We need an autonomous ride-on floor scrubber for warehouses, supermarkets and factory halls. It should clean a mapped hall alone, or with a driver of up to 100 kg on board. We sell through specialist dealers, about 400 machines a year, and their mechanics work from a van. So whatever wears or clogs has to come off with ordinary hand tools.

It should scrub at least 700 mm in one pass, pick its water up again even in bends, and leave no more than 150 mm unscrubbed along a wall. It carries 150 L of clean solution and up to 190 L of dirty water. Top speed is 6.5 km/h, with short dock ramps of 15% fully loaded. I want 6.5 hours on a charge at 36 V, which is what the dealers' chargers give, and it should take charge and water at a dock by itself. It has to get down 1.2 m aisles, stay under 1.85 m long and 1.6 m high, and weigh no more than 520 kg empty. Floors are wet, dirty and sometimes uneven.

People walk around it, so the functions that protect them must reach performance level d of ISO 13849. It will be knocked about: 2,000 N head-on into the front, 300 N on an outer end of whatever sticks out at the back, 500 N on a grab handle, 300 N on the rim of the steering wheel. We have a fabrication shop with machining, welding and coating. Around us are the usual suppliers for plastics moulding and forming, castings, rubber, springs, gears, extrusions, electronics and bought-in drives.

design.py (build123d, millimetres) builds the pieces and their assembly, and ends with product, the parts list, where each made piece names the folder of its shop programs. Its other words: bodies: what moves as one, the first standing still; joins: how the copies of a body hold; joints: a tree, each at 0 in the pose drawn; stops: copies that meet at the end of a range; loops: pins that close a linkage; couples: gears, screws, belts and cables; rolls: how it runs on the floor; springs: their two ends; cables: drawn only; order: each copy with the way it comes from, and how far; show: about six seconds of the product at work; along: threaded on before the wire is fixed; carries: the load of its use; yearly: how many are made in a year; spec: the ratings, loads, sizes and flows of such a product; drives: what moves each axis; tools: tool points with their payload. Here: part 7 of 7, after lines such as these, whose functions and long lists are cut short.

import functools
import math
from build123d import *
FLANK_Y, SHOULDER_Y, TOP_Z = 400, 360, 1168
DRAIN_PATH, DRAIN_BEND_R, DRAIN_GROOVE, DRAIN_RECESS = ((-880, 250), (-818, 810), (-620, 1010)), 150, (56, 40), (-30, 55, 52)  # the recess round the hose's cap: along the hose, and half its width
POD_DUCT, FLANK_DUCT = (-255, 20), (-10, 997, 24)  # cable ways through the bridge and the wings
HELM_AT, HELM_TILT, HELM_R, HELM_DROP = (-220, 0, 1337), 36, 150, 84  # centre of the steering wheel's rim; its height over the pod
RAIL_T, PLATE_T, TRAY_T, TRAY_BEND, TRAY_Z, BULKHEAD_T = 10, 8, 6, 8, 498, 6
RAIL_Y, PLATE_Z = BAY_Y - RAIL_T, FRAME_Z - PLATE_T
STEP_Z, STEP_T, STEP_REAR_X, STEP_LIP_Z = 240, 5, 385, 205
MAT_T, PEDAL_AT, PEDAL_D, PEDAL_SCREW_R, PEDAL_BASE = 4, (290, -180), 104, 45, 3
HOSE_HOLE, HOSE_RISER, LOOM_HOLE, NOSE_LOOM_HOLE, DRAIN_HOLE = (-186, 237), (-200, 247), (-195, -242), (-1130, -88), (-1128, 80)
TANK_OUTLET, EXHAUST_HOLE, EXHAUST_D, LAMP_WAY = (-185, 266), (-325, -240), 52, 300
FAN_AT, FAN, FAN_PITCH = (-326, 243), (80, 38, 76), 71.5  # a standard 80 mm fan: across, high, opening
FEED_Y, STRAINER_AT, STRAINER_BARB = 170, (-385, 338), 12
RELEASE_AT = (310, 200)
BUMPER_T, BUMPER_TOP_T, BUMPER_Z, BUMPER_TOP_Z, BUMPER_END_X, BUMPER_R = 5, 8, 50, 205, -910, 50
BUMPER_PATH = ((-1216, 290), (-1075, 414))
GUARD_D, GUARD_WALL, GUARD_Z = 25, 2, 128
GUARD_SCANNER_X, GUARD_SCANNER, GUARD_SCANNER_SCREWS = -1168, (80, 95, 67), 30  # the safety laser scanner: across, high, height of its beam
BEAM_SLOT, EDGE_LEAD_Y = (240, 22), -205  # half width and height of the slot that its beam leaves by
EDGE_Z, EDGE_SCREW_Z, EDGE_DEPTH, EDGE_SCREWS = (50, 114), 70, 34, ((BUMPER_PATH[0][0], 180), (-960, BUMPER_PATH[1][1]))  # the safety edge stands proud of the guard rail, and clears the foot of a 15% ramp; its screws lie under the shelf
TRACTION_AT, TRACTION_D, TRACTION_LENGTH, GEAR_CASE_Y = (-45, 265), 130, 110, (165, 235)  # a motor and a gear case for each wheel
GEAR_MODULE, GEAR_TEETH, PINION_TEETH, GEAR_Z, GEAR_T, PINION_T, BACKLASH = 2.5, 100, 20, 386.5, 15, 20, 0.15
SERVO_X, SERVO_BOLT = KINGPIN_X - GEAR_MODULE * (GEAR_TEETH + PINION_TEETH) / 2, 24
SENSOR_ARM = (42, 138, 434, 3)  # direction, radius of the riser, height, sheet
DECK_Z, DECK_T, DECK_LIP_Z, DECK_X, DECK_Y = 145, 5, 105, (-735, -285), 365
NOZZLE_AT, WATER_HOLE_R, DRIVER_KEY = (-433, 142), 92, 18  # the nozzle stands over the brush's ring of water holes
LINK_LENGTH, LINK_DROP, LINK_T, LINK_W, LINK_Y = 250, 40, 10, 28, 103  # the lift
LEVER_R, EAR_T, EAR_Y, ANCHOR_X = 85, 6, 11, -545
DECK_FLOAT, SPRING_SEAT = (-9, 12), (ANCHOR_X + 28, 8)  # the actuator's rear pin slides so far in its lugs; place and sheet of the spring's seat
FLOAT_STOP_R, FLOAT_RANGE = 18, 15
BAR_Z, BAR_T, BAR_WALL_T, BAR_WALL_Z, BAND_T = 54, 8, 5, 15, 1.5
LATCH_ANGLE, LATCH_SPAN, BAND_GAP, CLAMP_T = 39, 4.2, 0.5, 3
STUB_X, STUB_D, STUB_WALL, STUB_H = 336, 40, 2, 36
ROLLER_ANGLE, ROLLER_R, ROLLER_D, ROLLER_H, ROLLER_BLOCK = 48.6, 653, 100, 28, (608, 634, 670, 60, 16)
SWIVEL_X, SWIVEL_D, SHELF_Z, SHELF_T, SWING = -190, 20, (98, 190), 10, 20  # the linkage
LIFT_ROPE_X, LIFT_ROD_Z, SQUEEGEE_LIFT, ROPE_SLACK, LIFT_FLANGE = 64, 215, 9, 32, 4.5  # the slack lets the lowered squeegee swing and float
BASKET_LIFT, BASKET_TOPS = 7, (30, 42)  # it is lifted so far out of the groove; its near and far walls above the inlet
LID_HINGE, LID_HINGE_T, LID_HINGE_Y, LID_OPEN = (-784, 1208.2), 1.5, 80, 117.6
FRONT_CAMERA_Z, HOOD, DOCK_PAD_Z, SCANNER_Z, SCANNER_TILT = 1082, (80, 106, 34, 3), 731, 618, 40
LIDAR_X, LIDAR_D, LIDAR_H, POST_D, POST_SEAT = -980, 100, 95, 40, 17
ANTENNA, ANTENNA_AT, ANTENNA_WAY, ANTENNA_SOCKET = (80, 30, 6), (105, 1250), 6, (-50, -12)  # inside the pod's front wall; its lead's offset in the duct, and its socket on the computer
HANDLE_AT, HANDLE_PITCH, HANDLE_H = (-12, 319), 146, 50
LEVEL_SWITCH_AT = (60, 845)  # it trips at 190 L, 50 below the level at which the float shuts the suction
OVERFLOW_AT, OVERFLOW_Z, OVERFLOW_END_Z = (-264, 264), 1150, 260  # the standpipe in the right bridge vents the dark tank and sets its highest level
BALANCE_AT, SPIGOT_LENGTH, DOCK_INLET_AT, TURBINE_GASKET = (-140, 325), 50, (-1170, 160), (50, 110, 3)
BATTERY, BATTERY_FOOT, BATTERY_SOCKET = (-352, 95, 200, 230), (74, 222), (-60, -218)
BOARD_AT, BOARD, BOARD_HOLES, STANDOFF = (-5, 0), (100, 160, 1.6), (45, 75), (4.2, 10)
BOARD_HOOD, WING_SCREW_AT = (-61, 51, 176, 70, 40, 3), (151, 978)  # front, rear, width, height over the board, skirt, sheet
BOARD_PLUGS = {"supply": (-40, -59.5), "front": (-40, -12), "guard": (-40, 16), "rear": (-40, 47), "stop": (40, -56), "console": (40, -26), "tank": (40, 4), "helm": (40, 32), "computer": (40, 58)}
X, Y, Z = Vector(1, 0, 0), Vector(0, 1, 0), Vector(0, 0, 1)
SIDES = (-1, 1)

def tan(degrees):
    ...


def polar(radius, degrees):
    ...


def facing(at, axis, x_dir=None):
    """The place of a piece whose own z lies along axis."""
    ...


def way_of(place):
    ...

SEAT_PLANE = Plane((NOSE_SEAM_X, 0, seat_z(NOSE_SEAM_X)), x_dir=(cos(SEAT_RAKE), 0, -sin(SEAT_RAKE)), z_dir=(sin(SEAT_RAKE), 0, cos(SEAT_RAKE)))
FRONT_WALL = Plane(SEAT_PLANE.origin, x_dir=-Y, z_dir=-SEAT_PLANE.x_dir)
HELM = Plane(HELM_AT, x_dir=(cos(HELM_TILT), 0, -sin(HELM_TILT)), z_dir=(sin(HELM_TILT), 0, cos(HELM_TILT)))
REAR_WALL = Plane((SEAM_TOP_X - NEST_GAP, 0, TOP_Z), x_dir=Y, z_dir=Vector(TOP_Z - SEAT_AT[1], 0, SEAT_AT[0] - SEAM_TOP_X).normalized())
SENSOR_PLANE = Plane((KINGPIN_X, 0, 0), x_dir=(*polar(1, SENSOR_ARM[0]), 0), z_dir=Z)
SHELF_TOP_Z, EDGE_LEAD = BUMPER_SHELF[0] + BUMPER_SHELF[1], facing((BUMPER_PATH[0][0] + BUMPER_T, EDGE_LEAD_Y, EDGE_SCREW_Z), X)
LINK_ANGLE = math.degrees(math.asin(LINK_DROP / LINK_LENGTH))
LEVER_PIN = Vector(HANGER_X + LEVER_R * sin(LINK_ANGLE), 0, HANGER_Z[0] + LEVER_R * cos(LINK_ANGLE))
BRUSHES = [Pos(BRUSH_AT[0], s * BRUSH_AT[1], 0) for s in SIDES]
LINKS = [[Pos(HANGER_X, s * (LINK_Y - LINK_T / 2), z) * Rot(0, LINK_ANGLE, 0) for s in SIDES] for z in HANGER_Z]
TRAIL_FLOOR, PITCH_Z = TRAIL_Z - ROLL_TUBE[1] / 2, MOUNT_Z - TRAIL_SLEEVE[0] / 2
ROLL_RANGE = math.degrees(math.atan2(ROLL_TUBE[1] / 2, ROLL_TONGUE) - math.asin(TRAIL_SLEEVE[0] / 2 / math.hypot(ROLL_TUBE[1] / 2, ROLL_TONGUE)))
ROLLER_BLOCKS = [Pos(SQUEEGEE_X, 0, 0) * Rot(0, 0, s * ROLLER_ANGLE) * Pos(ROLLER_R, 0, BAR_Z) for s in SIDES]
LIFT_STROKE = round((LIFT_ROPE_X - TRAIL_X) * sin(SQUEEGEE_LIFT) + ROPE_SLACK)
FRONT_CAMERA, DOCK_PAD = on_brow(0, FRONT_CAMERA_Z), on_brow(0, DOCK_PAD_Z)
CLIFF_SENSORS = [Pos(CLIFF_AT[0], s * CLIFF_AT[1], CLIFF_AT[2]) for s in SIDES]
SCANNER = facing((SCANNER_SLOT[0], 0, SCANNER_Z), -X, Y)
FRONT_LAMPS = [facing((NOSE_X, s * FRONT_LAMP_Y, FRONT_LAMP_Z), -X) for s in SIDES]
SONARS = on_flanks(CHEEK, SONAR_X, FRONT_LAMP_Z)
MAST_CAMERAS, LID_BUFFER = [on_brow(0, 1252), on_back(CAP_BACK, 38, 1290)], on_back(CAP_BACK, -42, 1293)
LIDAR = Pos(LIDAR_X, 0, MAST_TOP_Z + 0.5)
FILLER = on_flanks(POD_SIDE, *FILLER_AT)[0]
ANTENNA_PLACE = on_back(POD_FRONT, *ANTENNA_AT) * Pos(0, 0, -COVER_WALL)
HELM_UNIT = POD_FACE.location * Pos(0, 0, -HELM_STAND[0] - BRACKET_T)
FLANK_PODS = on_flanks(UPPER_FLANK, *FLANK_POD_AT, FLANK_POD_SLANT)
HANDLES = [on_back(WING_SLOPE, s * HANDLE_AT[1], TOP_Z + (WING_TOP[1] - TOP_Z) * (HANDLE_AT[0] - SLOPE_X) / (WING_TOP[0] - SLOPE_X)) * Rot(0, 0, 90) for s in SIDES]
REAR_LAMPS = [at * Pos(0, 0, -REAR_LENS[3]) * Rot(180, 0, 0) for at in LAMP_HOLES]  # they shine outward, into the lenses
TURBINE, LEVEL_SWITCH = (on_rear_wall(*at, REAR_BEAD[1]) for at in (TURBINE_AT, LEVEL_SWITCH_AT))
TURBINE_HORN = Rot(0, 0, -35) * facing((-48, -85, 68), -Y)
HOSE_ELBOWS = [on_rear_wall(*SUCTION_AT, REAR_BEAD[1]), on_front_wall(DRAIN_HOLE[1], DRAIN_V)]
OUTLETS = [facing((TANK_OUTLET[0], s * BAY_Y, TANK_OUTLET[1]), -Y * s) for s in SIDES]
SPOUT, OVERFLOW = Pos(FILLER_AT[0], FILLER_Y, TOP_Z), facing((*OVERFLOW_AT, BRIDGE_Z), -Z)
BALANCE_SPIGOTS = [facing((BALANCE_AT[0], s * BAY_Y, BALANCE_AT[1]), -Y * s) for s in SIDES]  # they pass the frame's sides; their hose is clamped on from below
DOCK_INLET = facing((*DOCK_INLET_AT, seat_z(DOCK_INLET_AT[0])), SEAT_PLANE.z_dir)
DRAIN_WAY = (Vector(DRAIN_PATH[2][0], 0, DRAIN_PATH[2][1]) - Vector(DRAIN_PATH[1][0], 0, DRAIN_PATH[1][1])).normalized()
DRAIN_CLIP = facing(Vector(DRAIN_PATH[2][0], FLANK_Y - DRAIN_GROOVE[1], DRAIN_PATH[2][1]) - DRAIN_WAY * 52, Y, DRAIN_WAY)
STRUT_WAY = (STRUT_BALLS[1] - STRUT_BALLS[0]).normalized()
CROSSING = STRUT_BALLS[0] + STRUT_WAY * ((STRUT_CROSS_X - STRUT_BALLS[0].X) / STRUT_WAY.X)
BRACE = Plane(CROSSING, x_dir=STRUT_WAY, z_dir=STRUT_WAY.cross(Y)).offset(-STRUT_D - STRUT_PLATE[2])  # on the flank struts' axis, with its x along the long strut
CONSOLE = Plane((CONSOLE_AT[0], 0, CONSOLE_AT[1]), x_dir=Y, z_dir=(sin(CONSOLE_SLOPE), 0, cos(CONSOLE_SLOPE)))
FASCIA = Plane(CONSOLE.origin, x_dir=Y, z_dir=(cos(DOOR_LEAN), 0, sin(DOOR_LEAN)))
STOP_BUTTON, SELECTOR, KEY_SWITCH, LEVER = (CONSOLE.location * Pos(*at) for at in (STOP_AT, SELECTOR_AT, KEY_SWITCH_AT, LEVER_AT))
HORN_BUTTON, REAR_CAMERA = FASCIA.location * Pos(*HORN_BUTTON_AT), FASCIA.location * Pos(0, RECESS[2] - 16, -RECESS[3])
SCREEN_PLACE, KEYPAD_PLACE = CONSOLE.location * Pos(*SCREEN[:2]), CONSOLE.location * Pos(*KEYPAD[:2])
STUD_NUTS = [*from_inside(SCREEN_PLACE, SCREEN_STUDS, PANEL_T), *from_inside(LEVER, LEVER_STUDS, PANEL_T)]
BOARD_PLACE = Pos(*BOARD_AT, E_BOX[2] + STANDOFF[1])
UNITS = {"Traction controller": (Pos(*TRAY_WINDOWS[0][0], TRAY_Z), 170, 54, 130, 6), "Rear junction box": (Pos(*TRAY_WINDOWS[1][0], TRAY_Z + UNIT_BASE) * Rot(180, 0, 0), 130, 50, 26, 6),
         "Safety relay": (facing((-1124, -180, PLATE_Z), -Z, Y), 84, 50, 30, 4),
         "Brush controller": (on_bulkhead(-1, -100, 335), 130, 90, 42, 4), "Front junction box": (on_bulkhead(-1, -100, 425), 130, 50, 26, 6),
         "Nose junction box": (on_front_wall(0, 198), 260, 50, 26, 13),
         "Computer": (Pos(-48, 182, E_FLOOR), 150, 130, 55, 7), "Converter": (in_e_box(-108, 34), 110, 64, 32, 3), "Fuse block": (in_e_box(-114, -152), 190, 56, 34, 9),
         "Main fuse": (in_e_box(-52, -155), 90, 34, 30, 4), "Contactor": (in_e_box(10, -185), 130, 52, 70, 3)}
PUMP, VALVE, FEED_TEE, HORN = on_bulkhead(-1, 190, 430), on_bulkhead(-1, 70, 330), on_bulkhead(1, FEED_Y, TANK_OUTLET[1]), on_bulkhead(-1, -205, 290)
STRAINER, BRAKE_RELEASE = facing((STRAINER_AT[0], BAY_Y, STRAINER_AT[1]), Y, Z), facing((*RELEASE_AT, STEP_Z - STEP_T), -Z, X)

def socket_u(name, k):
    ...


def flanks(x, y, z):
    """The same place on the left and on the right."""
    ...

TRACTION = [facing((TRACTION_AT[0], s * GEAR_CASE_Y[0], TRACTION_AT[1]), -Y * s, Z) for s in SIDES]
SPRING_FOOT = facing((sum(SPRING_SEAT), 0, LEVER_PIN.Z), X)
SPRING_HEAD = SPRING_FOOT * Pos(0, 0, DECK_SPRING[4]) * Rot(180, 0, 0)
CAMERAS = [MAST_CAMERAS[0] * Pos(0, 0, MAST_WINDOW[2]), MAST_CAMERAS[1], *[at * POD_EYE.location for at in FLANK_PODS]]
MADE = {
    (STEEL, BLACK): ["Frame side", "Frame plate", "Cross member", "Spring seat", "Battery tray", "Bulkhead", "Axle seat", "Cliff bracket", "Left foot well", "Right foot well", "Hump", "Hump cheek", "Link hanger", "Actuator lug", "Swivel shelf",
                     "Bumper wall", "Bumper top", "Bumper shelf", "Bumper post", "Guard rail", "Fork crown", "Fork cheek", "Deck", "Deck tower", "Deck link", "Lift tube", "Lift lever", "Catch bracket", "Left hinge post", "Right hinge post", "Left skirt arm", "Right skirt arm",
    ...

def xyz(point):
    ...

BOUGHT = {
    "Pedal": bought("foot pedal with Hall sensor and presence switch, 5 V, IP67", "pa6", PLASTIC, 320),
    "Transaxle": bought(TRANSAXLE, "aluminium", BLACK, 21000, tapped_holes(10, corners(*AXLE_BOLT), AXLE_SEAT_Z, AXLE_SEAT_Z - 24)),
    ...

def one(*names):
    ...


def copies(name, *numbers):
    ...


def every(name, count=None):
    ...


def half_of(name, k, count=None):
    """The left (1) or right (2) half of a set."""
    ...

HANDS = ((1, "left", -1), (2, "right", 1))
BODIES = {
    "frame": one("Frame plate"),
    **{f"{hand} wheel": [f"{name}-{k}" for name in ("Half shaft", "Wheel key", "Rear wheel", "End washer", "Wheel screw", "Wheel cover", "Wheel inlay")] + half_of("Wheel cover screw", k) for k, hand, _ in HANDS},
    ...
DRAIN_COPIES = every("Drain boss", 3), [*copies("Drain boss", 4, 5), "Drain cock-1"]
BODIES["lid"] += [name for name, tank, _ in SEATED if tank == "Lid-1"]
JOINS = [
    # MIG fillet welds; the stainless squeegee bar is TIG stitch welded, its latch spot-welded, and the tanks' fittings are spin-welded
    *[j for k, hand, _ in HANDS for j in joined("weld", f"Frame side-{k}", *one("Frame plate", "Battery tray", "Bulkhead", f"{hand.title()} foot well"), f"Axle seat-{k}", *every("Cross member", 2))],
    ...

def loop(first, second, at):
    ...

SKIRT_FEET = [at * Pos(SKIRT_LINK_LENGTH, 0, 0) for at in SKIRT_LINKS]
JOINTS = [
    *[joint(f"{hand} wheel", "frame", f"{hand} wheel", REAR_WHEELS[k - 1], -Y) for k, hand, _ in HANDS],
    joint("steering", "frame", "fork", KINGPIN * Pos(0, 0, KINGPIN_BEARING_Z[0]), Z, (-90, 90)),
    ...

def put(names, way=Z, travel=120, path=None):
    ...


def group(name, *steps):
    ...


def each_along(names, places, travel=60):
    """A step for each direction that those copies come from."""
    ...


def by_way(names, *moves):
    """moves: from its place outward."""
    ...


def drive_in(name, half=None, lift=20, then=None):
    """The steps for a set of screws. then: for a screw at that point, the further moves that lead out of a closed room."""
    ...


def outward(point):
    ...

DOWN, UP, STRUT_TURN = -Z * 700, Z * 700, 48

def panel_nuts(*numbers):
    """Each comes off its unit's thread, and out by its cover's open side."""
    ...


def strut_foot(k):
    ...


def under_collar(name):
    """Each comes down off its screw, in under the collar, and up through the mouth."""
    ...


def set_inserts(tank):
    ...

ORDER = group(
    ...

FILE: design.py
    group("recovery tank", put("Recovery tank-1"), set_inserts("Recovery tank-1"), put("Hose elbow-1", REAR_WALL.z_dir), put("Level switch-1", way_of(LEVEL_SWITCH)), put("Hose elbow-2", FRONT_WALL.z_dir),
          put("Turbine gasket-1", REAR_WALL.z_dir), put("Turbine-1", REAR_WALL.z_dir), drive_in("Turbine screw"),
          *[[group(f"{hand} {name.lower()}", put(f"{name}-{k}"), strut_foot(n + k)) for name, n in (("Tank prop", 0), ("Flank strut", 2))] for k, hand, _ in HANDS],
          group("long strut", put("Long strut-1"), strut_foot(5), strut_foot(6)),
          *[by_way(f"@{hand} tank prop", Z * 1.5, -Y * 60 * s, UP) for _, hand, s in HANDS], *[by_way(f"@{hand} flank strut", -Y * 5 * s, -STRUT_WAY * 30, -Y * 190 * s, BRACE.z_dir * 300, X * 90, UP) for _, hand, s in HANDS],
          drive_in("Strut bolt", lift=10, then=lambda p: [outward(p) * -100, UP]), *[by_way(f"Brace nut-{k + 5}", STRUT_WAY * -14, -Y * 100 * s, UP) for k, _, s in HANDS],
          by_way("Strut plate-1", BRACE.z_dir * 30, UP), drive_in("Plate bolt", then=lambda p: [UP]), by_way(copies("Brace nut", 3, 4), BRACE.z_dir * -14, X * 50, UP),
          {**by_way("@long strut", STRUT_WAY.rotate(Axis.Y, -STRUT_TURN) * 900), "turn": {"at": xyz(CROSSING - STRUT_WAY * 130), "axis": xyz(-Y), "angle": STRUT_TURN}},
          drive_in("Crossing bolt", then=lambda p: [UP]), by_way("Brace nut-5", BRACE.z_dir * -24, X * 50, Y * 30, UP),
          group("collar", put("Collar flange-1"), put(one("Left collar", "Right collar"), -Z)), put("@collar"), drive_in("Collar screw"), under_collar("Collar washer"), under_collar("Collar nut"),
          drive_in("Prop bolt", then=lambda p: [UP]), *[by_way(f"Brace nut-{k}", Y * 16 * s, -Z * 50, X * 60, -Y * 120 * s, UP) for k, _, s in HANDS],
          group("float", put(one("Float cage", "Float ball")), put("Air filter-1", -REAR_WALL.y_dir)), by_way("@float", REAR_WALL.z_dir * -150, UP),
          by_way("Debris basket-1", REAR_WALL.y_dir * BASKET_LIFT, REAR_WALL.z_dir * -30, -Y * 110, -X * 140, UP), put(["Nose junction box-1", *every("Lower nose clip", 2), *every("Upper nose clip", 2)], FRONT_WALL.z_dir),
          drive_in("Nose box screw"), drive_in("Clip screw"), put("Lid seal-1"), put("Drain clip-1", Y), drive_in("Drain clip screw"), by_way("Drain cuff-1", DRAIN_WAY * 22, Y * 120)),
    by_way("@recovery tank", Vector(-12, 0, 40), FRONT_WALL.z_dir * 1000), drive_in("Tray bolt"),
    group("left saddle", put("Left saddle-1"), set_inserts("Left saddle-1"), put(one("Tank outlet", "Tank spigot"), Y), put(DRAIN_COPIES[0], -Z), put("Filler grommet-1", Z, 30)), put("@left saddle", -Y),
    group("right saddle", put("Right saddle-1"), set_inserts("Right saddle-1"), put(["Tank outlet-2", "Tank spigot-2"], -Y), put("Tank outlet-3", SEAT_PLANE.z_dir, 60), put(DRAIN_COPIES[1], -Z),
          put("Overflow pipe-1", -Z, 70), put("Pocket plate-1", Z, 60), drive_in("Pocket screw")), put("@right saddle", Y), {"put": ["Roof seal-1"], "in_place": "poured"},
    drive_in("Saddle side bolt", lift=55, then=lambda p: [DOWN]), put(every("Cliff sensor", 2), -Z, 40), drive_in("Cliff sensor screw"),
    *[by_way(half_of("Slide washer", k, 4), -Z * 90, Y * 400 * s) for k, _, s in HANDS], drive_in("Saddle floor bolt", lift=80, then=lambda p: [outward(p) * 400]), *[put(f"Slide washer-{k + 4}", -Y * s, 20) for k, _, s in HANDS], drive_in("Saddle tail bolt"),
    put(every("Tank bracket", 2), FRONT_WALL.z_dir), drive_in("Tank bracket screw"), drive_in("Tank foot screw"),
    group("lid", put("Lid-1"), set_inserts("Lid-1"), put(one("Lid hinge fixed leaf", "Lid hinge moving leaf"), -X), drive_in("Lid screw")), put("@lid"), drive_in("Lid hinge screw"),
    group("nose", put("Nose-1"), put(every("Front lamp", 2), X), each_along(every("Sonar", 2), SONARS), panel_nuts(5, 6), put(every("Front lens", 2), -X), put("Floor scanner-1", -X), drive_in("Scanner screw"),
          put(one("Camera hood", "Dock pad"), way_of(DOCK_PAD)), put("Depth camera-1", -X), drive_in("Front camera screw"), drive_in("Dock pad screw")),
    put("@nose", FRONT_WALL.z_dir), drive_in("Nose screw"),
    group("mast", put("Mast bracket-1"), put("Lidar post-1")), put("@mast"), drive_in("Mast screw"),
    group("mast cap", put("Mast cap-1"), put("Mast window-1", way_of(MAST_CAMERAS[0])), each_along([*every("Round camera", 2), "Lid buffer-1"], [*MAST_CAMERAS, LID_BUFFER]), panel_nuts(1, 2),
          *[by_way(name, way_of(LID_BUFFER) * -30, -Z * 300) for name in one("Buffer plate", "Buffer nut")]),
    put("@mast cap"), drive_in("Cap screw"), put(one("Lidar", "Lidar window")), drive_in("Lidar screw"),
    group("helm", put("Pod bracket-1"), put("Helm stand-1"), put(one("Helm unit", "Helm shaft"), -HELM.x_dir), drive_in("Helm unit screw")), put("@helm"), drive_in("Pod bracket screw"),
    group("pod", put("Pod-1"), by_way("Antenna-1", way_of(ANTENNA_PLACE) * -15, DOWN), by_way("Filler neck-1", way_of(FILLER) * -32, DOWN), put("Filler nut-1", way_of(FILLER)), put("Filler cap-1", way_of(FILLER))),
    put("@pod"), drive_in("Pod screw"), put("Helm key-1", HELM.x_dir, 10), put("Steering wheel-1", HELM.z_dir), drive_in("Helm screw"), put("Hub cap-1", HELM.z_dir),
    group("cabinet", put("Board bay-1"), put([*every("Standoff", 4), *every("Bay nut", 10)], -Z), put("Left cabinet side-1", -Y), put("Right cabinet side-1", Y),
          put(copies("Clinch nut", 9, 10, 11, 12), -CONSOLE.z_dir, 20), put("Bay grommet-1", -Z, 30), put("Control board-1"), put(every("Hood pillar", 4)), put("Board hood-1"), drive_in("Board screw"),
          by_way(one("Fuse block", "Contactor"), Z * 200, Y * 40, Z * 300), put(one("Computer", "Converter", "Main fuse"), Z, 450), drive_in("Bay screw")),
    put("@cabinet", X), drive_in("Cabinet screw", then=lambda p: [outward(p) * -40, X * 600]), drive_in("Wing bolt"), drive_in("Wing screw"), *[by_way(f"Flank grommet-{k}", -Y * 60 * s, X * 600) for k, _, s in HANDS],
    by_way(["Traction controller-1", "Junction box-2"], Z * 40, X * 600), drive_in("Tray unit screw", then=lambda p: [outward(p) * -80, X * 600]), put("Battery-1", X), drive_in("Battery foot screw"),
    group("console", put("Console-1"), put("Camera recess-1", -FASCIA.z_dir, 60), put("Recess cheek-1", -Y, 30), put("Recess cheek-2", Y, 30), put([*every("Clinch nut", 4), *every("Grille mat", 2), "Door seal-1"], -FASCIA.z_dir, 20), put("Console seal-1", CONSOLE.z_dir),
          put(["Rear camera-1", "Push button-1"], FASCIA.z_dir), drive_in("Rear camera screw"), put("Switch nut-4", -FASCIA.z_dir, 50),
          put(one("Screen", "Keypad", "Drive lever", "Selector", "Key switch"), CONSOLE.z_dir), put(one("Emergency stop", "Emergency stop head"), CONSOLE.z_dir),
          put([*every("Stud nut", len(STUD_NUTS)), *every("Switch nut", 3)], -CONSOLE.z_dir, 50)),
    group("door", put("Door-1"), put(copies("Clinch nut", 5, 6, 7, 8), -FASCIA.z_dir), put(one("Lock barrel", "Lock plug"), FASCIA.z_dir), put("Lock nut-1", -FASCIA.z_dir), put("Lock cam-1", -FASCIA.z_dir), drive_in("Cam screw"),
          *[put([f"Door hinge fixed leaf-{k}", f"Door hinge moving leaf-{k}"], FASCIA.z_dir) for k in (1, 2)], drive_in("Door screw")),
    group("console with door", put("@console"), put("@door", FASCIA.z_dir), drive_in("Door hinge screw")),
    by_way("@console with door", FASCIA.y_dir * 15, X * 600), drive_in("Console screw"),
    put(every("Grab handle", 2), way_of(HANDLES[0])), drive_in("Handle screw"),
    *[[group(f"{hand} flank pod", put(f"Flank pod-{k}"), put(f"Round camera-{k + 2}", way_of(CAMERAS[k + 1])), panel_nuts(k + 2)), put(f"@{hand} flank pod", Y * s),
       group(f"{hand} rear lamp", put(f"{hand.title()} rear lens-1"), by_way(f"Rear lamp-{k}", way_of(REAR_LAMPS[k - 1]) * 20, Z * 100), panel_nuts(k + 6)), put(f"@{hand} rear lamp", -Z)] for k, hand, s in HANDS], drive_in("Flank pod screw"),
    *[put(half_of("Well plug", k, 4), way_of(FLANK_PODS[k - 1]), 30) for k in (1, 2)], drive_in("Rear lens screw"),
    put(one("Left mat", "Right mat")), put("Pedal-1"), drive_in("Pedal screw"), *[put([f"Brush-{k}", f"Brush magnet-{k}"], -Z) for k in (1, 2)],
    *[[group(f"{hand} skirt", put(f"{hand.title()} skirt carrier-1"), put(half_of("Carrier lug", k, 4)), put(f"Skirt blade-{k}", -Z), put(f"Blade strip-{k}", -Z), drive_in("Blade screw", k),
             put(half_of("Skirt link", k, 4), Y * s), drive_in("Skirt carrier pin", k), put(f"{hand.title()} skirt arm-1", -Y * s), drive_in("Skirt arm pin", k), drive_in("Float stop", k), put(f"Skirt knob-{k}", Y * s),
             put([*half_of("Skirt nut", k, 4), *copies("Skirt nut", 2 * k + 3, 2 * k + 4)], -Y * s, 30)),
       put(f"Skirt washer-{k}", Z, 20), put(f"@{hand} skirt", Y * s), put(f"Skirt hinge pin-{k}", Z, 82), put(f"Pin nut-{k}", -Z, 30)] for k, hand, s in HANDS],
    group("trail knuckle", put("Trail sleeve-1"), put("Roll pin-1", X), put("Trail bush-1", -Y), put("Trail bush-2", Y)),
    group("squeegee mount", put("Squeegee mount-1"), put("Trail sleeve-2", -Z), put("Trail bush-3", -Y), put("Trail bush-4", Y)),
    group("trailing arm", put("Trailing arm-1"), put("Roll tube-1"), put("Roll bush-1", -X), put("Roll bush-2", X, 40), put("@trail knuckle", -X), put("Roll washer-1", X, 30), drive_in("Roll screw"),
          put("Eye bolt-1"), put("Eye nut-1", -Z, 30), drive_in("Pitch screw"), put("Pitch nut-1"), put("@squeegee mount"), drive_in("Trail pin", 2), put("Trail nut-2", Y, 30), put("Pitch nut-2"),
          *[[group(f"{hand} castor", put(f"Castor fork-{k}"), put(f"Castor nut-{k}"), put(f"Trail wheel-{k}", -Z), drive_in("Trail wheel pin", k)), put(f"@{hand} castor", -Z), put(f"Castor nut-{k + 2}")] for k, hand, _ in HANDS]),
    put("@trailing arm", -Z), drive_in("Trail pin", 1), put("Trail nut-1", Y, 30),
    group("squeegee", put("Squeegee bar-1"), put(one("Bar rear wall", "Bar front wall"), -Z), put("Hose stub-1"), put(one("Rear blade", "Front blade"), -Z), put("Front band-1", -Z),
          group("rear band", put(one("Rear band", "Short band")), put(one("Band latch", "Latch lever"), (*polar(1, LATCH_ANGLE), 0))), put("@rear band", -Z), drive_in("Band screw"), drive_in("Front band screw"),
          put([*every("Roller block", 2), *every("Blade clamp", 2)]), drive_in("Roller block screw"), put([*every("Wall roller", 2), *copies("Star knob", 3, 4)]), drive_in("Roller pin")),
    put("@squeegee", -Z), put(every("Star knob", 2), Z, 40))["steps"]


def cable(d, *way, finish="black rubber"):
    """way: its corners, on the frame or (body, corner); it bends round each in an arc. A corner on no body only aims the free loop."""
    bodies, points = zip(*[(p[0], Vector(p[1])) if isinstance(p, list) else ("frame", Vector(p)) for p in way])
    runs = [b - a for a, b in zip(points, points[1:])]
    wish = [0, *[3.9 * d * tan(a.get_angle(b) / 2) for a, b in zip(runs, runs[1:])], 0]
    room = [min(1, (run.length - 0.01) / max(a + b, 0.01)) for run, a, b in zip(runs, wish, wish[1:])]
    stations = [(bodies[0], points[0], runs[0])]
    for k in range(1, len(runs)):
        stations += [(bodies[k], points[k] + runs[j].normalized() * (s * wish[k] * min(room[k - 1:k + 1])), runs[j]) for s, j in ((-1, k - 1), (1, k)) if bodies[k]]
    stations.append((bodies[-1], points[-1], runs[-1]))
    stations = [a for a, b in zip(stations, [*stations[1:], None]) if not b or a is stations[0] or (a[1] - b[1]).length > 1]
    return {"d": d, "finish": finish, "through": [[body, xyz(point), xyz(run.normalized())] for body, point, run in stations if point is points[0] or (point - points[0]).length > 1]}


def lead(place, z, reach, body=None):
    """Where a cable leaves a unit along its z, and its first corner."""
    first, second = ((place * Pos(0, 0, h)).position for h in (z, z + reach))
    return [[body, first], [None, second]] if body else [first, second]


def into(*words):
    return lead(*words)[::-1]


def plug(name, k):
    return UNITS[name][0] * Pos(socket_u(name, k), 0, 0) * (Pos(0, 0, -8) * Rot(180, 0, 0) if name == "Traction controller" else Pos(0, 0, UNITS[name][3] + 8))


def from_board(name, shift=0, side=0, z=805):
    """From a plug of the control board out by an open side of its hood."""
    start = (BOARD_PLACE * Pos(*BOARD_PLUGS[name], BOARD[2]) * Pos(0, shift, 0)).position
    side = side or math.copysign(1, start.Y)
    return [start, (start.X, start.Y, z), (start.X - 12 * (start.X > 0) + 12 * (start.X < 0) + shift, side * (BOARD_HOOD[2] / 2 + 22), z)]


def out_of_hood(name, top, *words):
    """The same, and on up to that height."""
    way = from_board(name, *words)
    return [*way, (*way[-1][:2], top)]


def up_to(place, z):
    return lead(place, 0, z - place.position.Z)


def jumper(d, start, end, z, finish="black rubber"):
    """An arch from one upright socket to another."""
    return cable(d, *up_to(start, z), *up_to(end, z)[::-1], finish=finish)


def downward(u, v, top, low):
    """Over the front of the boards' bay and down through the battery tray."""
    return [(LOOM_HOLE[0] + u, LOOM_HOLE[1] + v, z) for z in (top, low)]


def along_rail(z, v, u=0):
    """Forward along the left rail, clear of the raised brush motor, under the cross members and in to the nose's hole."""
    return [(-420, 9 - RAIL_Y, z), (-740, 9 - RAIL_Y, z), (-860, -225 + 2 * v, 303), (-1060, -140 + 2 * v, 296), (NOSE_LOOM_HOLE[0] + u, NOSE_LOOM_HOLE[1] + v, 296)]


def to_nose_box(k, reach=36):
    return into(plug("Nose junction box", k), 0, reach)


def down_the_nose(y, k):
    return [(-1063, y, 1222), (-1068, y, 1100), (-1140, plug("Nose junction box", k).position.Y, 860), *to_nose_box(k)]


def under_step(y):
    return [(102, y, 400), (102, y, 215)]

NOSE_LAMP_SOCKETS, SONAR_SOCKETS, NOZZLES = (11, 1), (12, 0), flanks(*NOZZLE_AT, DECK_Z)
# Rails. Power, 36 V: from the battery (200 Ah) by the main fuse (150 A), the twin contactor and the fuse block to the traction controller (2 x 750 W, 130 A peak),
# the brush controller (2 x 450 W, 40 A peak), the steering servo (200 W, 15 A peak), the turbine (500 W, 14 A) and the board's power inlet (10 A: actuators, pump, valve).
# Control, 36 V, 15 A: from the main fuse's tap by the key switch and the fuse block's control ways to the converter and the control board, which then closes the contactor.
# Charging, 60 A: from the dock pad by two cores of 16 mm2 and the 80 A fuse beside the main fuse to the battery.
# 12 V, 10 A from the converter to the bay's fan and the computer, and from that to the screen, the cameras and the nose's junction box (lidar, scanner, sonars, lamps, angle sensor).
# 24 V on the control board for the safety relay and the laser scanner; 12 V, 5 V and 3.3 V for rear lamps, keypad, pedal, lever, helm and level sensors.
# The traction controller drives each wheel's motor and brake, at the speeds that the steering angle asks, and stands still while the brakes are released by hand.
# The board's two bridges drive the actuators, and its switches the pump, valve, horn and the contactors' coils. In series with each of the two coils lie one contact
# of the safety relay (laser scanner, safety edge, cliff sensors) and one of the stop button: either channel cuts every drive and the pump, the valve shuts and the brakes fall in.
# Each coil has its suppressor on the load side of those contacts. The relay closes again only if both mirror contacts have closed, and the board also reads the drive rail.
# The wheels' encoders switch the scanner's fields; where a field has to be muted, as at the dock, the machine creeps at 0.08 m/s, from which it stops within the edge's travel.
# CAN joins board, computer, drives and, by way of the traction controller, the battery's management board, which reports charge and faults. No two plugs of the board are alike.
CABLES = [
    # Battery and supply
    cable(10, (-50, -240, TRAY_Z + 170), (-50, -240, 860), *up_to(plug("Main fuse", 1), 860)[::-1], finish="red rubber"),
    jumper(10, plug("Main fuse", 3), plug("Contactor", 0), 875, "red rubber"),
    jumper(10, plug("Contactor", 2), plug("Fuse block", 7), 895, "red rubber"),
    cable(10, (-70, -240, TRAY_Z + 170), (-70, -240, 865), *up_to(plug("Fuse block", 5), 865)[::-1]),
    jumper(6, plug("Fuse block", 8), plug("Converter", 0), 830),
    jumper(6, plug("Converter", 2), plug("Computer", 0), 875),
    cable(4, *up_to(plug("Converter", 1), 940), (-175, 100, 940), (-268, 140, 752), (-268, 212, 752), (-268, 212, TRAY_Z + 20), (FAN_AT[0] + FAN[0] / 2, 212, TRAY_Z + 20)),
    cable(7, *out_of_hood("supply", 870), *up_to(plug("Fuse block", 6), 870)[::-1]),
    cable(5, *out_of_hood("computer", 860), *up_to(plug("Computer", 1), 860)[::-1]),
    cable(14, *up_to(plug("Fuse block", 2), 950), *downward(-14, 20, 950, 420), (-170, -60, 420), (-190, 232, 385), *into(plug("Traction controller", 0), 0, 105)),
    cable(10, *up_to(plug("Fuse block", 3), 975), *downward(2, 26, 975, 390), (-345, -213, 390), *into(plug("Brush controller", 0), 0, 49)),
    cable(8, *up_to(plug("Fuse block", 1), 908), *downward(-6, -6, 908, 385), (-290, -241, 385), *along_rail(338, -24)[:3], (SERVO_X, -130, 230), (SERVO_X, -30, 230)),
    cable(8, *up_to(plug("Fuse block", 4), 1078), *into(TURBINE * facing((0, 60, 135), Y), 0, 50)),
    # Charging
    cable(9, *up_to(plug("Main fuse", 0), 1005), *downward(22, 1, 1005, 366), (-300, -234, 366), *along_rail(350, 14), (NOSE_LOOM_HOLE[0], -74, 545), (-1135, 9, 670), *into(DOCK_PAD * Pos(-9, -8, 0), 0, -62), finish="red rubber"),
    cable(9, (BATTERY_SOCKET[0] - 28, -244, 640), *downward(24, 14, 640, 366), (-300, -221, 366), *along_rail(328, 6, 12), (NOSE_LOOM_HOLE[0] + 12, -82, 545), (-1135, -9, 670), *into(DOCK_PAD * Pos(9, -8, 0), 0, -62)),
    # Traction
    *[cable(12, *lead(plug("Traction controller", k), 0, 60), *into(at * facing((TRACTION_D / 2 + 18, 0, 55), X), 0, 490 - 60 - TRACTION_AT[1] - TRACTION_D / 2 - 18)) for k, at in zip((2, 3), TRACTION)],
    cable(5, *lead(plug("Rear junction box", 5), 0, 25), *into(plug("Traction controller", 5), 0, 35)),
    cable(4, *lead(plug("Traction controller", 4), 0, 50), *under_step(RELEASE_AT[1]), (200, RELEASE_AT[1], 222), (RELEASE_AT[0] - 40, RELEASE_AT[1], 222)),
    *[cable(5, *lead(at * facing((60, 0, TRACTION_LENGTH + 21), -Y * s), 6, 1)[:1], (20, s * 34, 325), (102, RELEASE_AT[1] + s * 16, 325), (102, RELEASE_AT[1] + s * 16, 220), (RELEASE_AT[0] - 40, RELEASE_AT[1] + s * 16, 220)) for s, at in zip(SIDES, TRACTION)],
    cable(4, (BATTERY_SOCKET[0] - 28, -244, 620), *downward(28, -12, 620, 460), *into(plug("Traction controller", 1), 0, 30)),  # the battery's CAN lead
    # Rear loom: squeegee actuator, pedal and lamps
    cable(9, *out_of_hood("rear", 925), (-80, -222, 925), *downward(18, 24, 925, 405), *into(plug("Rear junction box", 0), 0, 63)),
    cable(6, *lead(plug("Rear junction box", 3), 0, 68), (-20, -44, 400), (LIFT_ROPE_X - 20, -44, 400)),
    cable(5, *lead(plug("Rear junction box", 2), 0, 68), *under_step(PEDAL_AT[1]), (*PEDAL_AT, 215), (*PEDAL_AT, STEP_Z + 2.5)),
    cable(4, *lead(plug("Rear junction box", 1), 0, 80), *under_step(-250), (LAMP_WAY, -250, 215), *lead(REAR_LAMPS[0], -16, 1)[:1]),
    cable(4, *lead(plug("Rear junction box", 4), 0, 20), (10, 100, 465), *under_step(255), (LAMP_WAY, 255, 215), *lead(REAR_LAMPS[1], -16, 1)[:1]),
    # Front loom: deck, water and horn
    cable(10, *out_of_hood("front", 940), (-60, -240, 940), *downward(-18, -4, 940, 404), (-330, -239, 404), *into(plug("Front junction box", 0), 0, 50)),
    cable(5, *lead(plug("Front junction box", 2), 0, 80), *into(plug("Brush controller", 3), 0, 64)),
    cable(4, *lead(plug("Front junction box", 1), 0, 24), (-304, -175, 400), (-272, -205, 360), (-272, -205, 320)),
    cable(6, *lead(plug("Front junction box", 3), 0, 110), (-400, 45, 352), [None, (-500, 45, LEVER_PIN.Z)], ["deck actuator", (ANCHOR_X - 40, 45, LEVER_PIN.Z)]),
    cable(4, *lead(plug("Front junction box", 4), 0, 22), (-302, 0, 390), (-302, 150, 375), *into(VALVE * facing((54, 0, 18), X), 0, 26)),
    cable(5, *lead(plug("Front junction box", 5), 0, 50), (-330, 60, 478), (-330, 275, 478), *into(PUMP * facing((60, 0, 38), X), 0, 25)),
    cable(9, *lead(plug("Brush controller", 1), 0, 100), *into(BRUSHES[0] * facing((76, 0, DECK_Z + 91), X), 0, 70, "deck")),
    cable(9, *lead(plug("Brush controller", 2), 0, 50), (-350, 40, 262), *into(BRUSHES[1] * facing((76, 0, DECK_Z + 91), X), 0, 74, "deck")),
    # Safety loom: relay, safety edge, laser scanner and cliff sensors
    cable(6, *out_of_hood("guard", 915, 0, -1), (-80, -256, 915), *downward(-4, -26, 915, 372), (-300, -261, 372), *along_rail(318, -18)[:3], (-1128, -206, 300), *lead(plug("Safety relay", 0), 0, 1)[:1]),
    cable(4, *lead(plug("Safety relay", 1), 0, 60), (-1124, EDGE_LEAD_Y, EDGE_SCREW_Z), *lead(EDGE_LEAD, -BUMPER_T - 4, 1)[:1]),
    cable(6, *lead(plug("Safety relay", 3), 0, 220), (GUARD_SCANNER_X, -100, 114), (GUARD_SCANNER_X, -GUARD_SCANNER[0] / 2, 114)),
    *[cable(3, *lead(plug("Safety relay", 2) * Pos(3 * s, 0, 0), 0, 34), *way, at.position + (60, 0, -10), at.position + (10, 0, -10)) for s, at, way in zip(SIDES, CLIFF_SENSORS, ([], [(-1150, -140, 296)]))],
    # Nose loom
    cable(14, *up_to(plug("Computer", 2), 990), (-60, -252, 990), *downward(10, -18, 990, 388), (-300, -253, 388), *along_rail(364, -10), (NOSE_LOOM_HOLE[0], -98, 545), (-1140, -150, 620), (-1200, -110, 690), *to_nose_box(8, 85)[1:]),
    cable(5, *lead(LIDAR, POST_SEAT, 1226 - LIDAR.position.Z - POST_SEAT), *down_the_nose(0, 6)),
    cable(3, *lead(CAMERAS[0], -12, -20), (-1030, -7, 1222), *down_the_nose(-7, 7)),
    cable(4, *lead(MAST_CAMERAS[1], -12, -60), (-980, 32, 1226), (-1030, 12, 1224), *down_the_nose(10, 5)),
    cable(4, *lead(FRONT_CAMERA, HOOD[3], -34), (-1135, 40, 900), *to_nose_box(4)),
    cable(4, *lead(SCANNER, 0, -24), (-1152, 60, 665), *to_nose_box(3, 44)),
    *[cable(3, *lead(at, -16, -50), *to_nose_box(k, 60)) for at, k in zip(FRONT_LAMPS, NOSE_LAMP_SOCKETS)],
    *[cable(3, *lead(at, -20, -14), (-1135, s * 270, 600), (-1135, s * 200, 680), *to_nose_box(k, 24)) for s, at, k in zip(SIDES, SONARS, SONAR_SOCKETS)],
    cable(4, *lead(SENSOR_PLANE.location * facing((-18, 0, SENSOR_ARM[2] - 7), -X), 0, 20), (-1000, -125, 420), (-1100, -115, 425), (-1135, -55, 560), (-1135, -60, 640), *to_nose_box(10, 25)),
    cable(4, (SERVO_X - 30, 0, 230), (-1170, 0, 230), (-1152, -75, 300), (-1145, -88, 340), (-1145, -88, 480), (-1135, 30, 540), (-1135, 40, 640), *to_nose_box(2, 25)),
    # Console, pod, tanks and flanks
    cable(5, *out_of_hood("stop", 900), *into(STOP_BUTTON, -46, -60)),
    cable(5, *lead(STOP_BUTTON * Pos(5, 0, 0), -46, -70), *up_to(plug("Contactor", 1), 905)[::-1]),
    cable(5, *up_to(plug("Main fuse", 2), 915), *into(KEY_SWITCH * Pos(4, 0, 0), -46, -60), finish="red rubber"),
    cable(5, *lead(KEY_SWITCH * Pos(-4, 0, 0), -46, -45), *up_to(plug("Fuse block", 0), 900)[::-1], finish="red rubber"),
    cable(4, *out_of_hood("console", 930, -7), *into(SELECTOR, -46, -50)),
    cable(4, *out_of_hood("console", 945), *into(LEVER, -34, -60)),
    cable(4, *out_of_hood("console", 915, 5, 1), *into(KEYPAD_PLACE, -10, -90)),
    cable(4, *lead(KEYPAD_PLACE * Pos(4.5, 0, 0), -10, -50), *into(HORN_BUTTON, -46, -40)),
    cable(5, *up_to(plug("Computer", 3), 960), *into(SCREEN_PLACE, -28, -50)),
    cable(4, *up_to(plug("Computer", 4), 940), *into(REAR_CAMERA, 0, -40)),
    cable(5, *out_of_hood("helm", 890), (-130, 30, 1040), (POD_DUCT[0], 0, 1060), (POD_DUCT[0], 0, TOP_Z + 12), *into(HELM_UNIT * facing((28, 0, -35), X), 0, 23)),
    cable(4, *up_to(UNITS["Computer"][0] * Pos(*ANTENNA_SOCKET, UNITS["Computer"][3] + 8), 1010), *[(POD_DUCT[0], ANTENNA_WAY, z) for z in (1040, TOP_Z + 19)], (-338, 20, TOP_Z + 19),
          *into(ANTENNA_PLACE * facing((0, -ANTENNA[1] / 2, -ANTENNA[2] / 2), -Y), 0, 45)),
    cable(4, *out_of_hood("tank", 935, -6, -1), (-100, -70, 1060), *into(TURBINE * facing((8, 60, 135), Y), 0, 28)),
    cable(4, *out_of_hood("tank", 922), (-200, LEVEL_SWITCH_AT[0], 922), *into(LEVEL_SWITCH, 13.2, 60)),
    cable(4, *out_of_hood("tank", 960, 4, -1), (-80, -228, 960), *downward(6, 7, 960, 445), (-185, -60, 385), *into(FEED_TEE * facing((0, 0, 24), -X - Y), 40, 30)),
    *[cable(3, *lead(at, -12, -12), (FLANK_DUCT[0], s * 345, FLANK_DUCT[1]), (FLANK_DUCT[0], s * 262, FLANK_DUCT[1]), *up_to(plug("Computer", k), 965)[::-1]) for s, at, k in zip(SIDES, CAMERAS[2:], (5, 6))],
    # Hoses: from the dock to the right saddle and on to the left one; overflow; from both by tee, strainer, pump and valve to the brushes; suction; exhaust; drain
    cable(18, *lead(DOCK_PAD * Pos(0, 8, 0), 0, -66), *into(DOCK_INLET, 30, 160), finish="clear"),
    cable(44, *[lead(at, SPIGOT_LENGTH, 1)[0] for at in BALANCE_SPIGOTS]),
    cable(25, lead(OVERFLOW, 30, 1)[0], (*OVERFLOW_AT, OVERFLOW_END_Z), finish="clear"),
    *[cable(18, *lead(at, 30, 1)[:1], (TANK_OUTLET[0], FEED_Y + s * 34, TANK_OUTLET[1]), finish="clear") for s, at in zip(SIDES, OUTLETS)],
    cable(14, *lead(FEED_TEE, -22, -85), *into(STRAINER * Pos(0, -STRAINER_BARB, 0), -32, -50), finish="clear"),
    cable(14, *lead(STRAINER * Pos(0, STRAINER_BARB, 0), -32, -70), *into(PUMP * Pos(-58, 14, 0), 92, 60), finish="clear"),
    cable(14, *lead(PUMP * Pos(-58, -14, 0), 92, 78), *into(VALVE * Pos(0, -19, 0), 54, 116), finish="clear"),
    cable(12, *lead(VALVE * Pos(0, 19, 0), 54, 50, "frame"), (-351, -70, 305), *into(NOZZLES[0], 28, 60, "deck"), finish="clear"),
    cable(12, *lead(VALVE, 54, 90), *into(NOZZLES[1], 28, 90, "deck"), finish="clear"),
    cable(44, *lead(Pos(STUB_X, 0, BAR_Z), STUB_H, 80, "squeegee"), (270, 6, 275), (60, 82, 400), (*HOSE_RISER, 360), (*HOSE_RISER, 680), *into(HOSE_ELBOWS[0] * facing((0, -52, 44), -Y), 0, 130)),
    cable(44, *lead(TURBINE * TURBINE_HORN, 0, 74), (*EXHAUST_HOLE, 640), (*EXHAUST_HOLE, TRAY_Z + 30)),
    cable(40, *lead(HOSE_ELBOWS[1] * facing((0, -52, 44), -Y), 0, 145), (-915, 150, 190), (-886, 388, 195), (DRAIN_PATH[1][0], 388, DRAIN_PATH[1][1]), *into(DRAIN_CLIP * facing((0, 0, 30), -X), 12, 60)[1:]),
    # The rope that lifts the squeegee; it hangs slack while the blades are on the floor
    cable(3, ["squeegee actuator rod", (LIFT_ROPE_X, 0, LIFT_ROD_Z - 10)], [None, (LIFT_ROPE_X, 0, LIFT_ROD_Z - 29)], *[["squeegee", (LIFT_ROPE_X + 42, 0, z)] for z in (158, 122)],
          ["trail knuckle", (LIFT_ROPE_X, 0, TRAIL_FLOOR + 55)], ["squeegee", (LIFT_ROPE_X, 0, TRAIL_FLOOR + 36)], finish="stainless steel")]

product = {
    "name": "Autonomous stand-on floor scrubber",
    "yearly": 400,
    "pieces": {**{name: {"folder": name.lower().replace(" ", "_"), "material": material, "finish": finish} for (material, finish), names in MADE.items() for name in names}, **BOUGHT},
    "bodies": BODIES,
    "joins": JOINS,
    "joints": JOINTS,
    "stops": [*[{"joint": f"{hand} skirt swing", "at": at, "between": [f"{hand.title()} skirt arm-1", f"{stop}-{k}"]} for k, hand, _ in HANDS for at, stop in ((0, "Pot magnet"), (90, "Skirt stop"))],
              *[{"joint": f"{hand} skirt float", "at": at, "between": [f"Skirt link-{2 * k - 1}", f"Float stop-{k}"]} for k, hand, _ in HANDS for at in (0, FLOAT_RANGE)],
              *[{"joint": "squeegee swing", "at": s * SWING, "between": one("Yoke", "Bulkhead")} for s in SIDES],
              *[{"joint": "squeegee roll", "at": s * round(ROLL_RANGE, 2), "between": one("Trailing arm", "Trail sleeve")} for s in SIDES],
              *[{"joint": "deck float", "at": at, "between": ["Actuator pin-2", "Actuator lug-1"]} for at in DECK_FLOAT],
              {"joint": "deck lift", "at": round(2 * LINK_ANGLE, 1), "between": one("Deck tower", "Deck buffer")},
              {"joint": "door", "at": 0, "between": one("Door", "Left cabinet side")}, {"joint": "door", "at": 180, "between": one("Door hinge moving leaf", "Door hinge fixed leaf")},
              {"joint": "lid", "at": 0, "between": one("Lid", "Lid seal")}, {"joint": "lid", "at": LID_OPEN, "between": one("Lid", "Lid buffer")}],
    "springs": [{"copy": "Deck spring-1", "from": ["frame", xyz(SPRING_FOOT)], "to": ["deck anchor", xyz(SPRING_HEAD)]}],
    "loops": [*[loop(f"{hand} upper link", "deck", LINKS[1][k - 1] * Pos(LINK_LENGTH, 0, 0)) for k, hand, _ in HANDS], loop("deck actuator rod", "lower links", LEVER_PIN),
              *[loop(f"{hand} rear skirt link", f"{hand} skirt", SKIRT_FEET[2 * k - 1]) for k, hand, _ in HANDS]],
    "couples": [{"follows": "pinion", "drive": "steering", "ratio": -GEAR_TEETH / PINION_TEETH, "between": one("Steering pinion", "Steering gear")},
                {"follows": "squeegee lift", "drive": "squeegee actuator stroke", "ratio": SQUEEGEE_LIFT / LIFT_STROKE, "cable": True}],
    "drives": [*[{"joint": f"{hand} wheel", "by": ["Transaxle-1", f"Half shaft-{k}"], "rated": 56, "peak": 150, "speed": 710, "brake": True} for k, hand, _ in HANDS],
               {"joint": "steering", "by": one("Steering servo", "Servo shaft"), "rated": 70, "peak": 150, "speed": 60},
               {"joint": "deck lift", "by": one("Deck actuator", "Deck actuator rod"), "rated": 185, "peak": 230, "speed": 4, "brake": True},
               *[{"joint": f"{hand} brush", "by": [f"Brush motor-{k}", f"Brush shaft-{k}"], "rated": 20, "peak": 40, "speed": 1260} for k, hand, _ in HANDS],
               {"joint": "squeegee actuator stroke", "by": one("Squeegee actuator", "Squeegee actuator rod"), "rated": 500, "peak": 700, "speed": 20, "brake": True}],
    "rolls": {"along": [-1, 0, 0], "wheels": [["left wheel", "Rear wheel-1"], ["right wheel", "Rear wheel-2"], ["front wheel", "Front wheel-1"]]},
    "tools": [{"on": f"Brush-{k}", "at": xyz(BRUSHES[k - 1]), "payload_kg": 0} for k in (1, 2)],
    # The driver, 190 L of dirty water and 150 L of solution; the water presses on the tanks from inside
    "carries": [{"on": one("Left mat", "Right mat"), "newtons": 1000}, {"on": one("Recovery tank"), "newtons": 1860}, {"on": one("Left saddle", "Right saddle"), "newtons": 1470}],
    "cables": CABLES,
    "order": ORDER,
    "show": [{"move": {"deck lift": 18, "deck float": DECK_FLOAT[1], "squeegee actuator stroke": LIFT_STROKE}, "seconds": 1},
             {"move": {"steering": 45, "steering wheel": 120}, "seconds": 0.7},
             {"move": {"steering": 0, "steering wheel": 0, "deck lift": 0, "deck float": 0, "squeegee actuator stroke": 0}, "seconds": 1},
             {"move": {"roll": 900, "left brush": 1440, "right brush": 1440}, "seconds": 2, "steady": True},
             {"move": {"steering": -50, "steering wheel": -130, "squeegee swing": 12, "left brush": 2160, "right brush": 2160}, "seconds": 1}],
    "spec": {"size": [1630, 1100, 1450], "grams": 450000, "volts": 36, "run_hours": 6.5,
             "loads": [{"on": "Grab handle-1", "newtons": 500, "way": xyz(X), "at": xyz(HANDLES[0] * Pos(0, 0, HANDLE_H))},
                       {"on": "Steering wheel-1", "newtons": 300, "way": xyz(-Z), "at": xyz(HELM.from_local_coords((HELM_R, 0, 0)))},
                       {"on": "Guard rail-1", "newtons": 2000, "way": xyz(X), "at": [BUMPER_PATH[0][0] - GUARD_D, 0, GUARD_Z]},
                       {"on": "Wall roller-1", "newtons": 300, "way": xyz(X), "at": xyz(ROLLER_BLOCKS[0] * Pos(-ROLLER_D / 2, 0, ROLLER_BLOCK[4] + 10))},
                       {"in": "Recovery tank-1", "bar": 0.16}]}}  # the turbine's vacuum, with the hose blocked
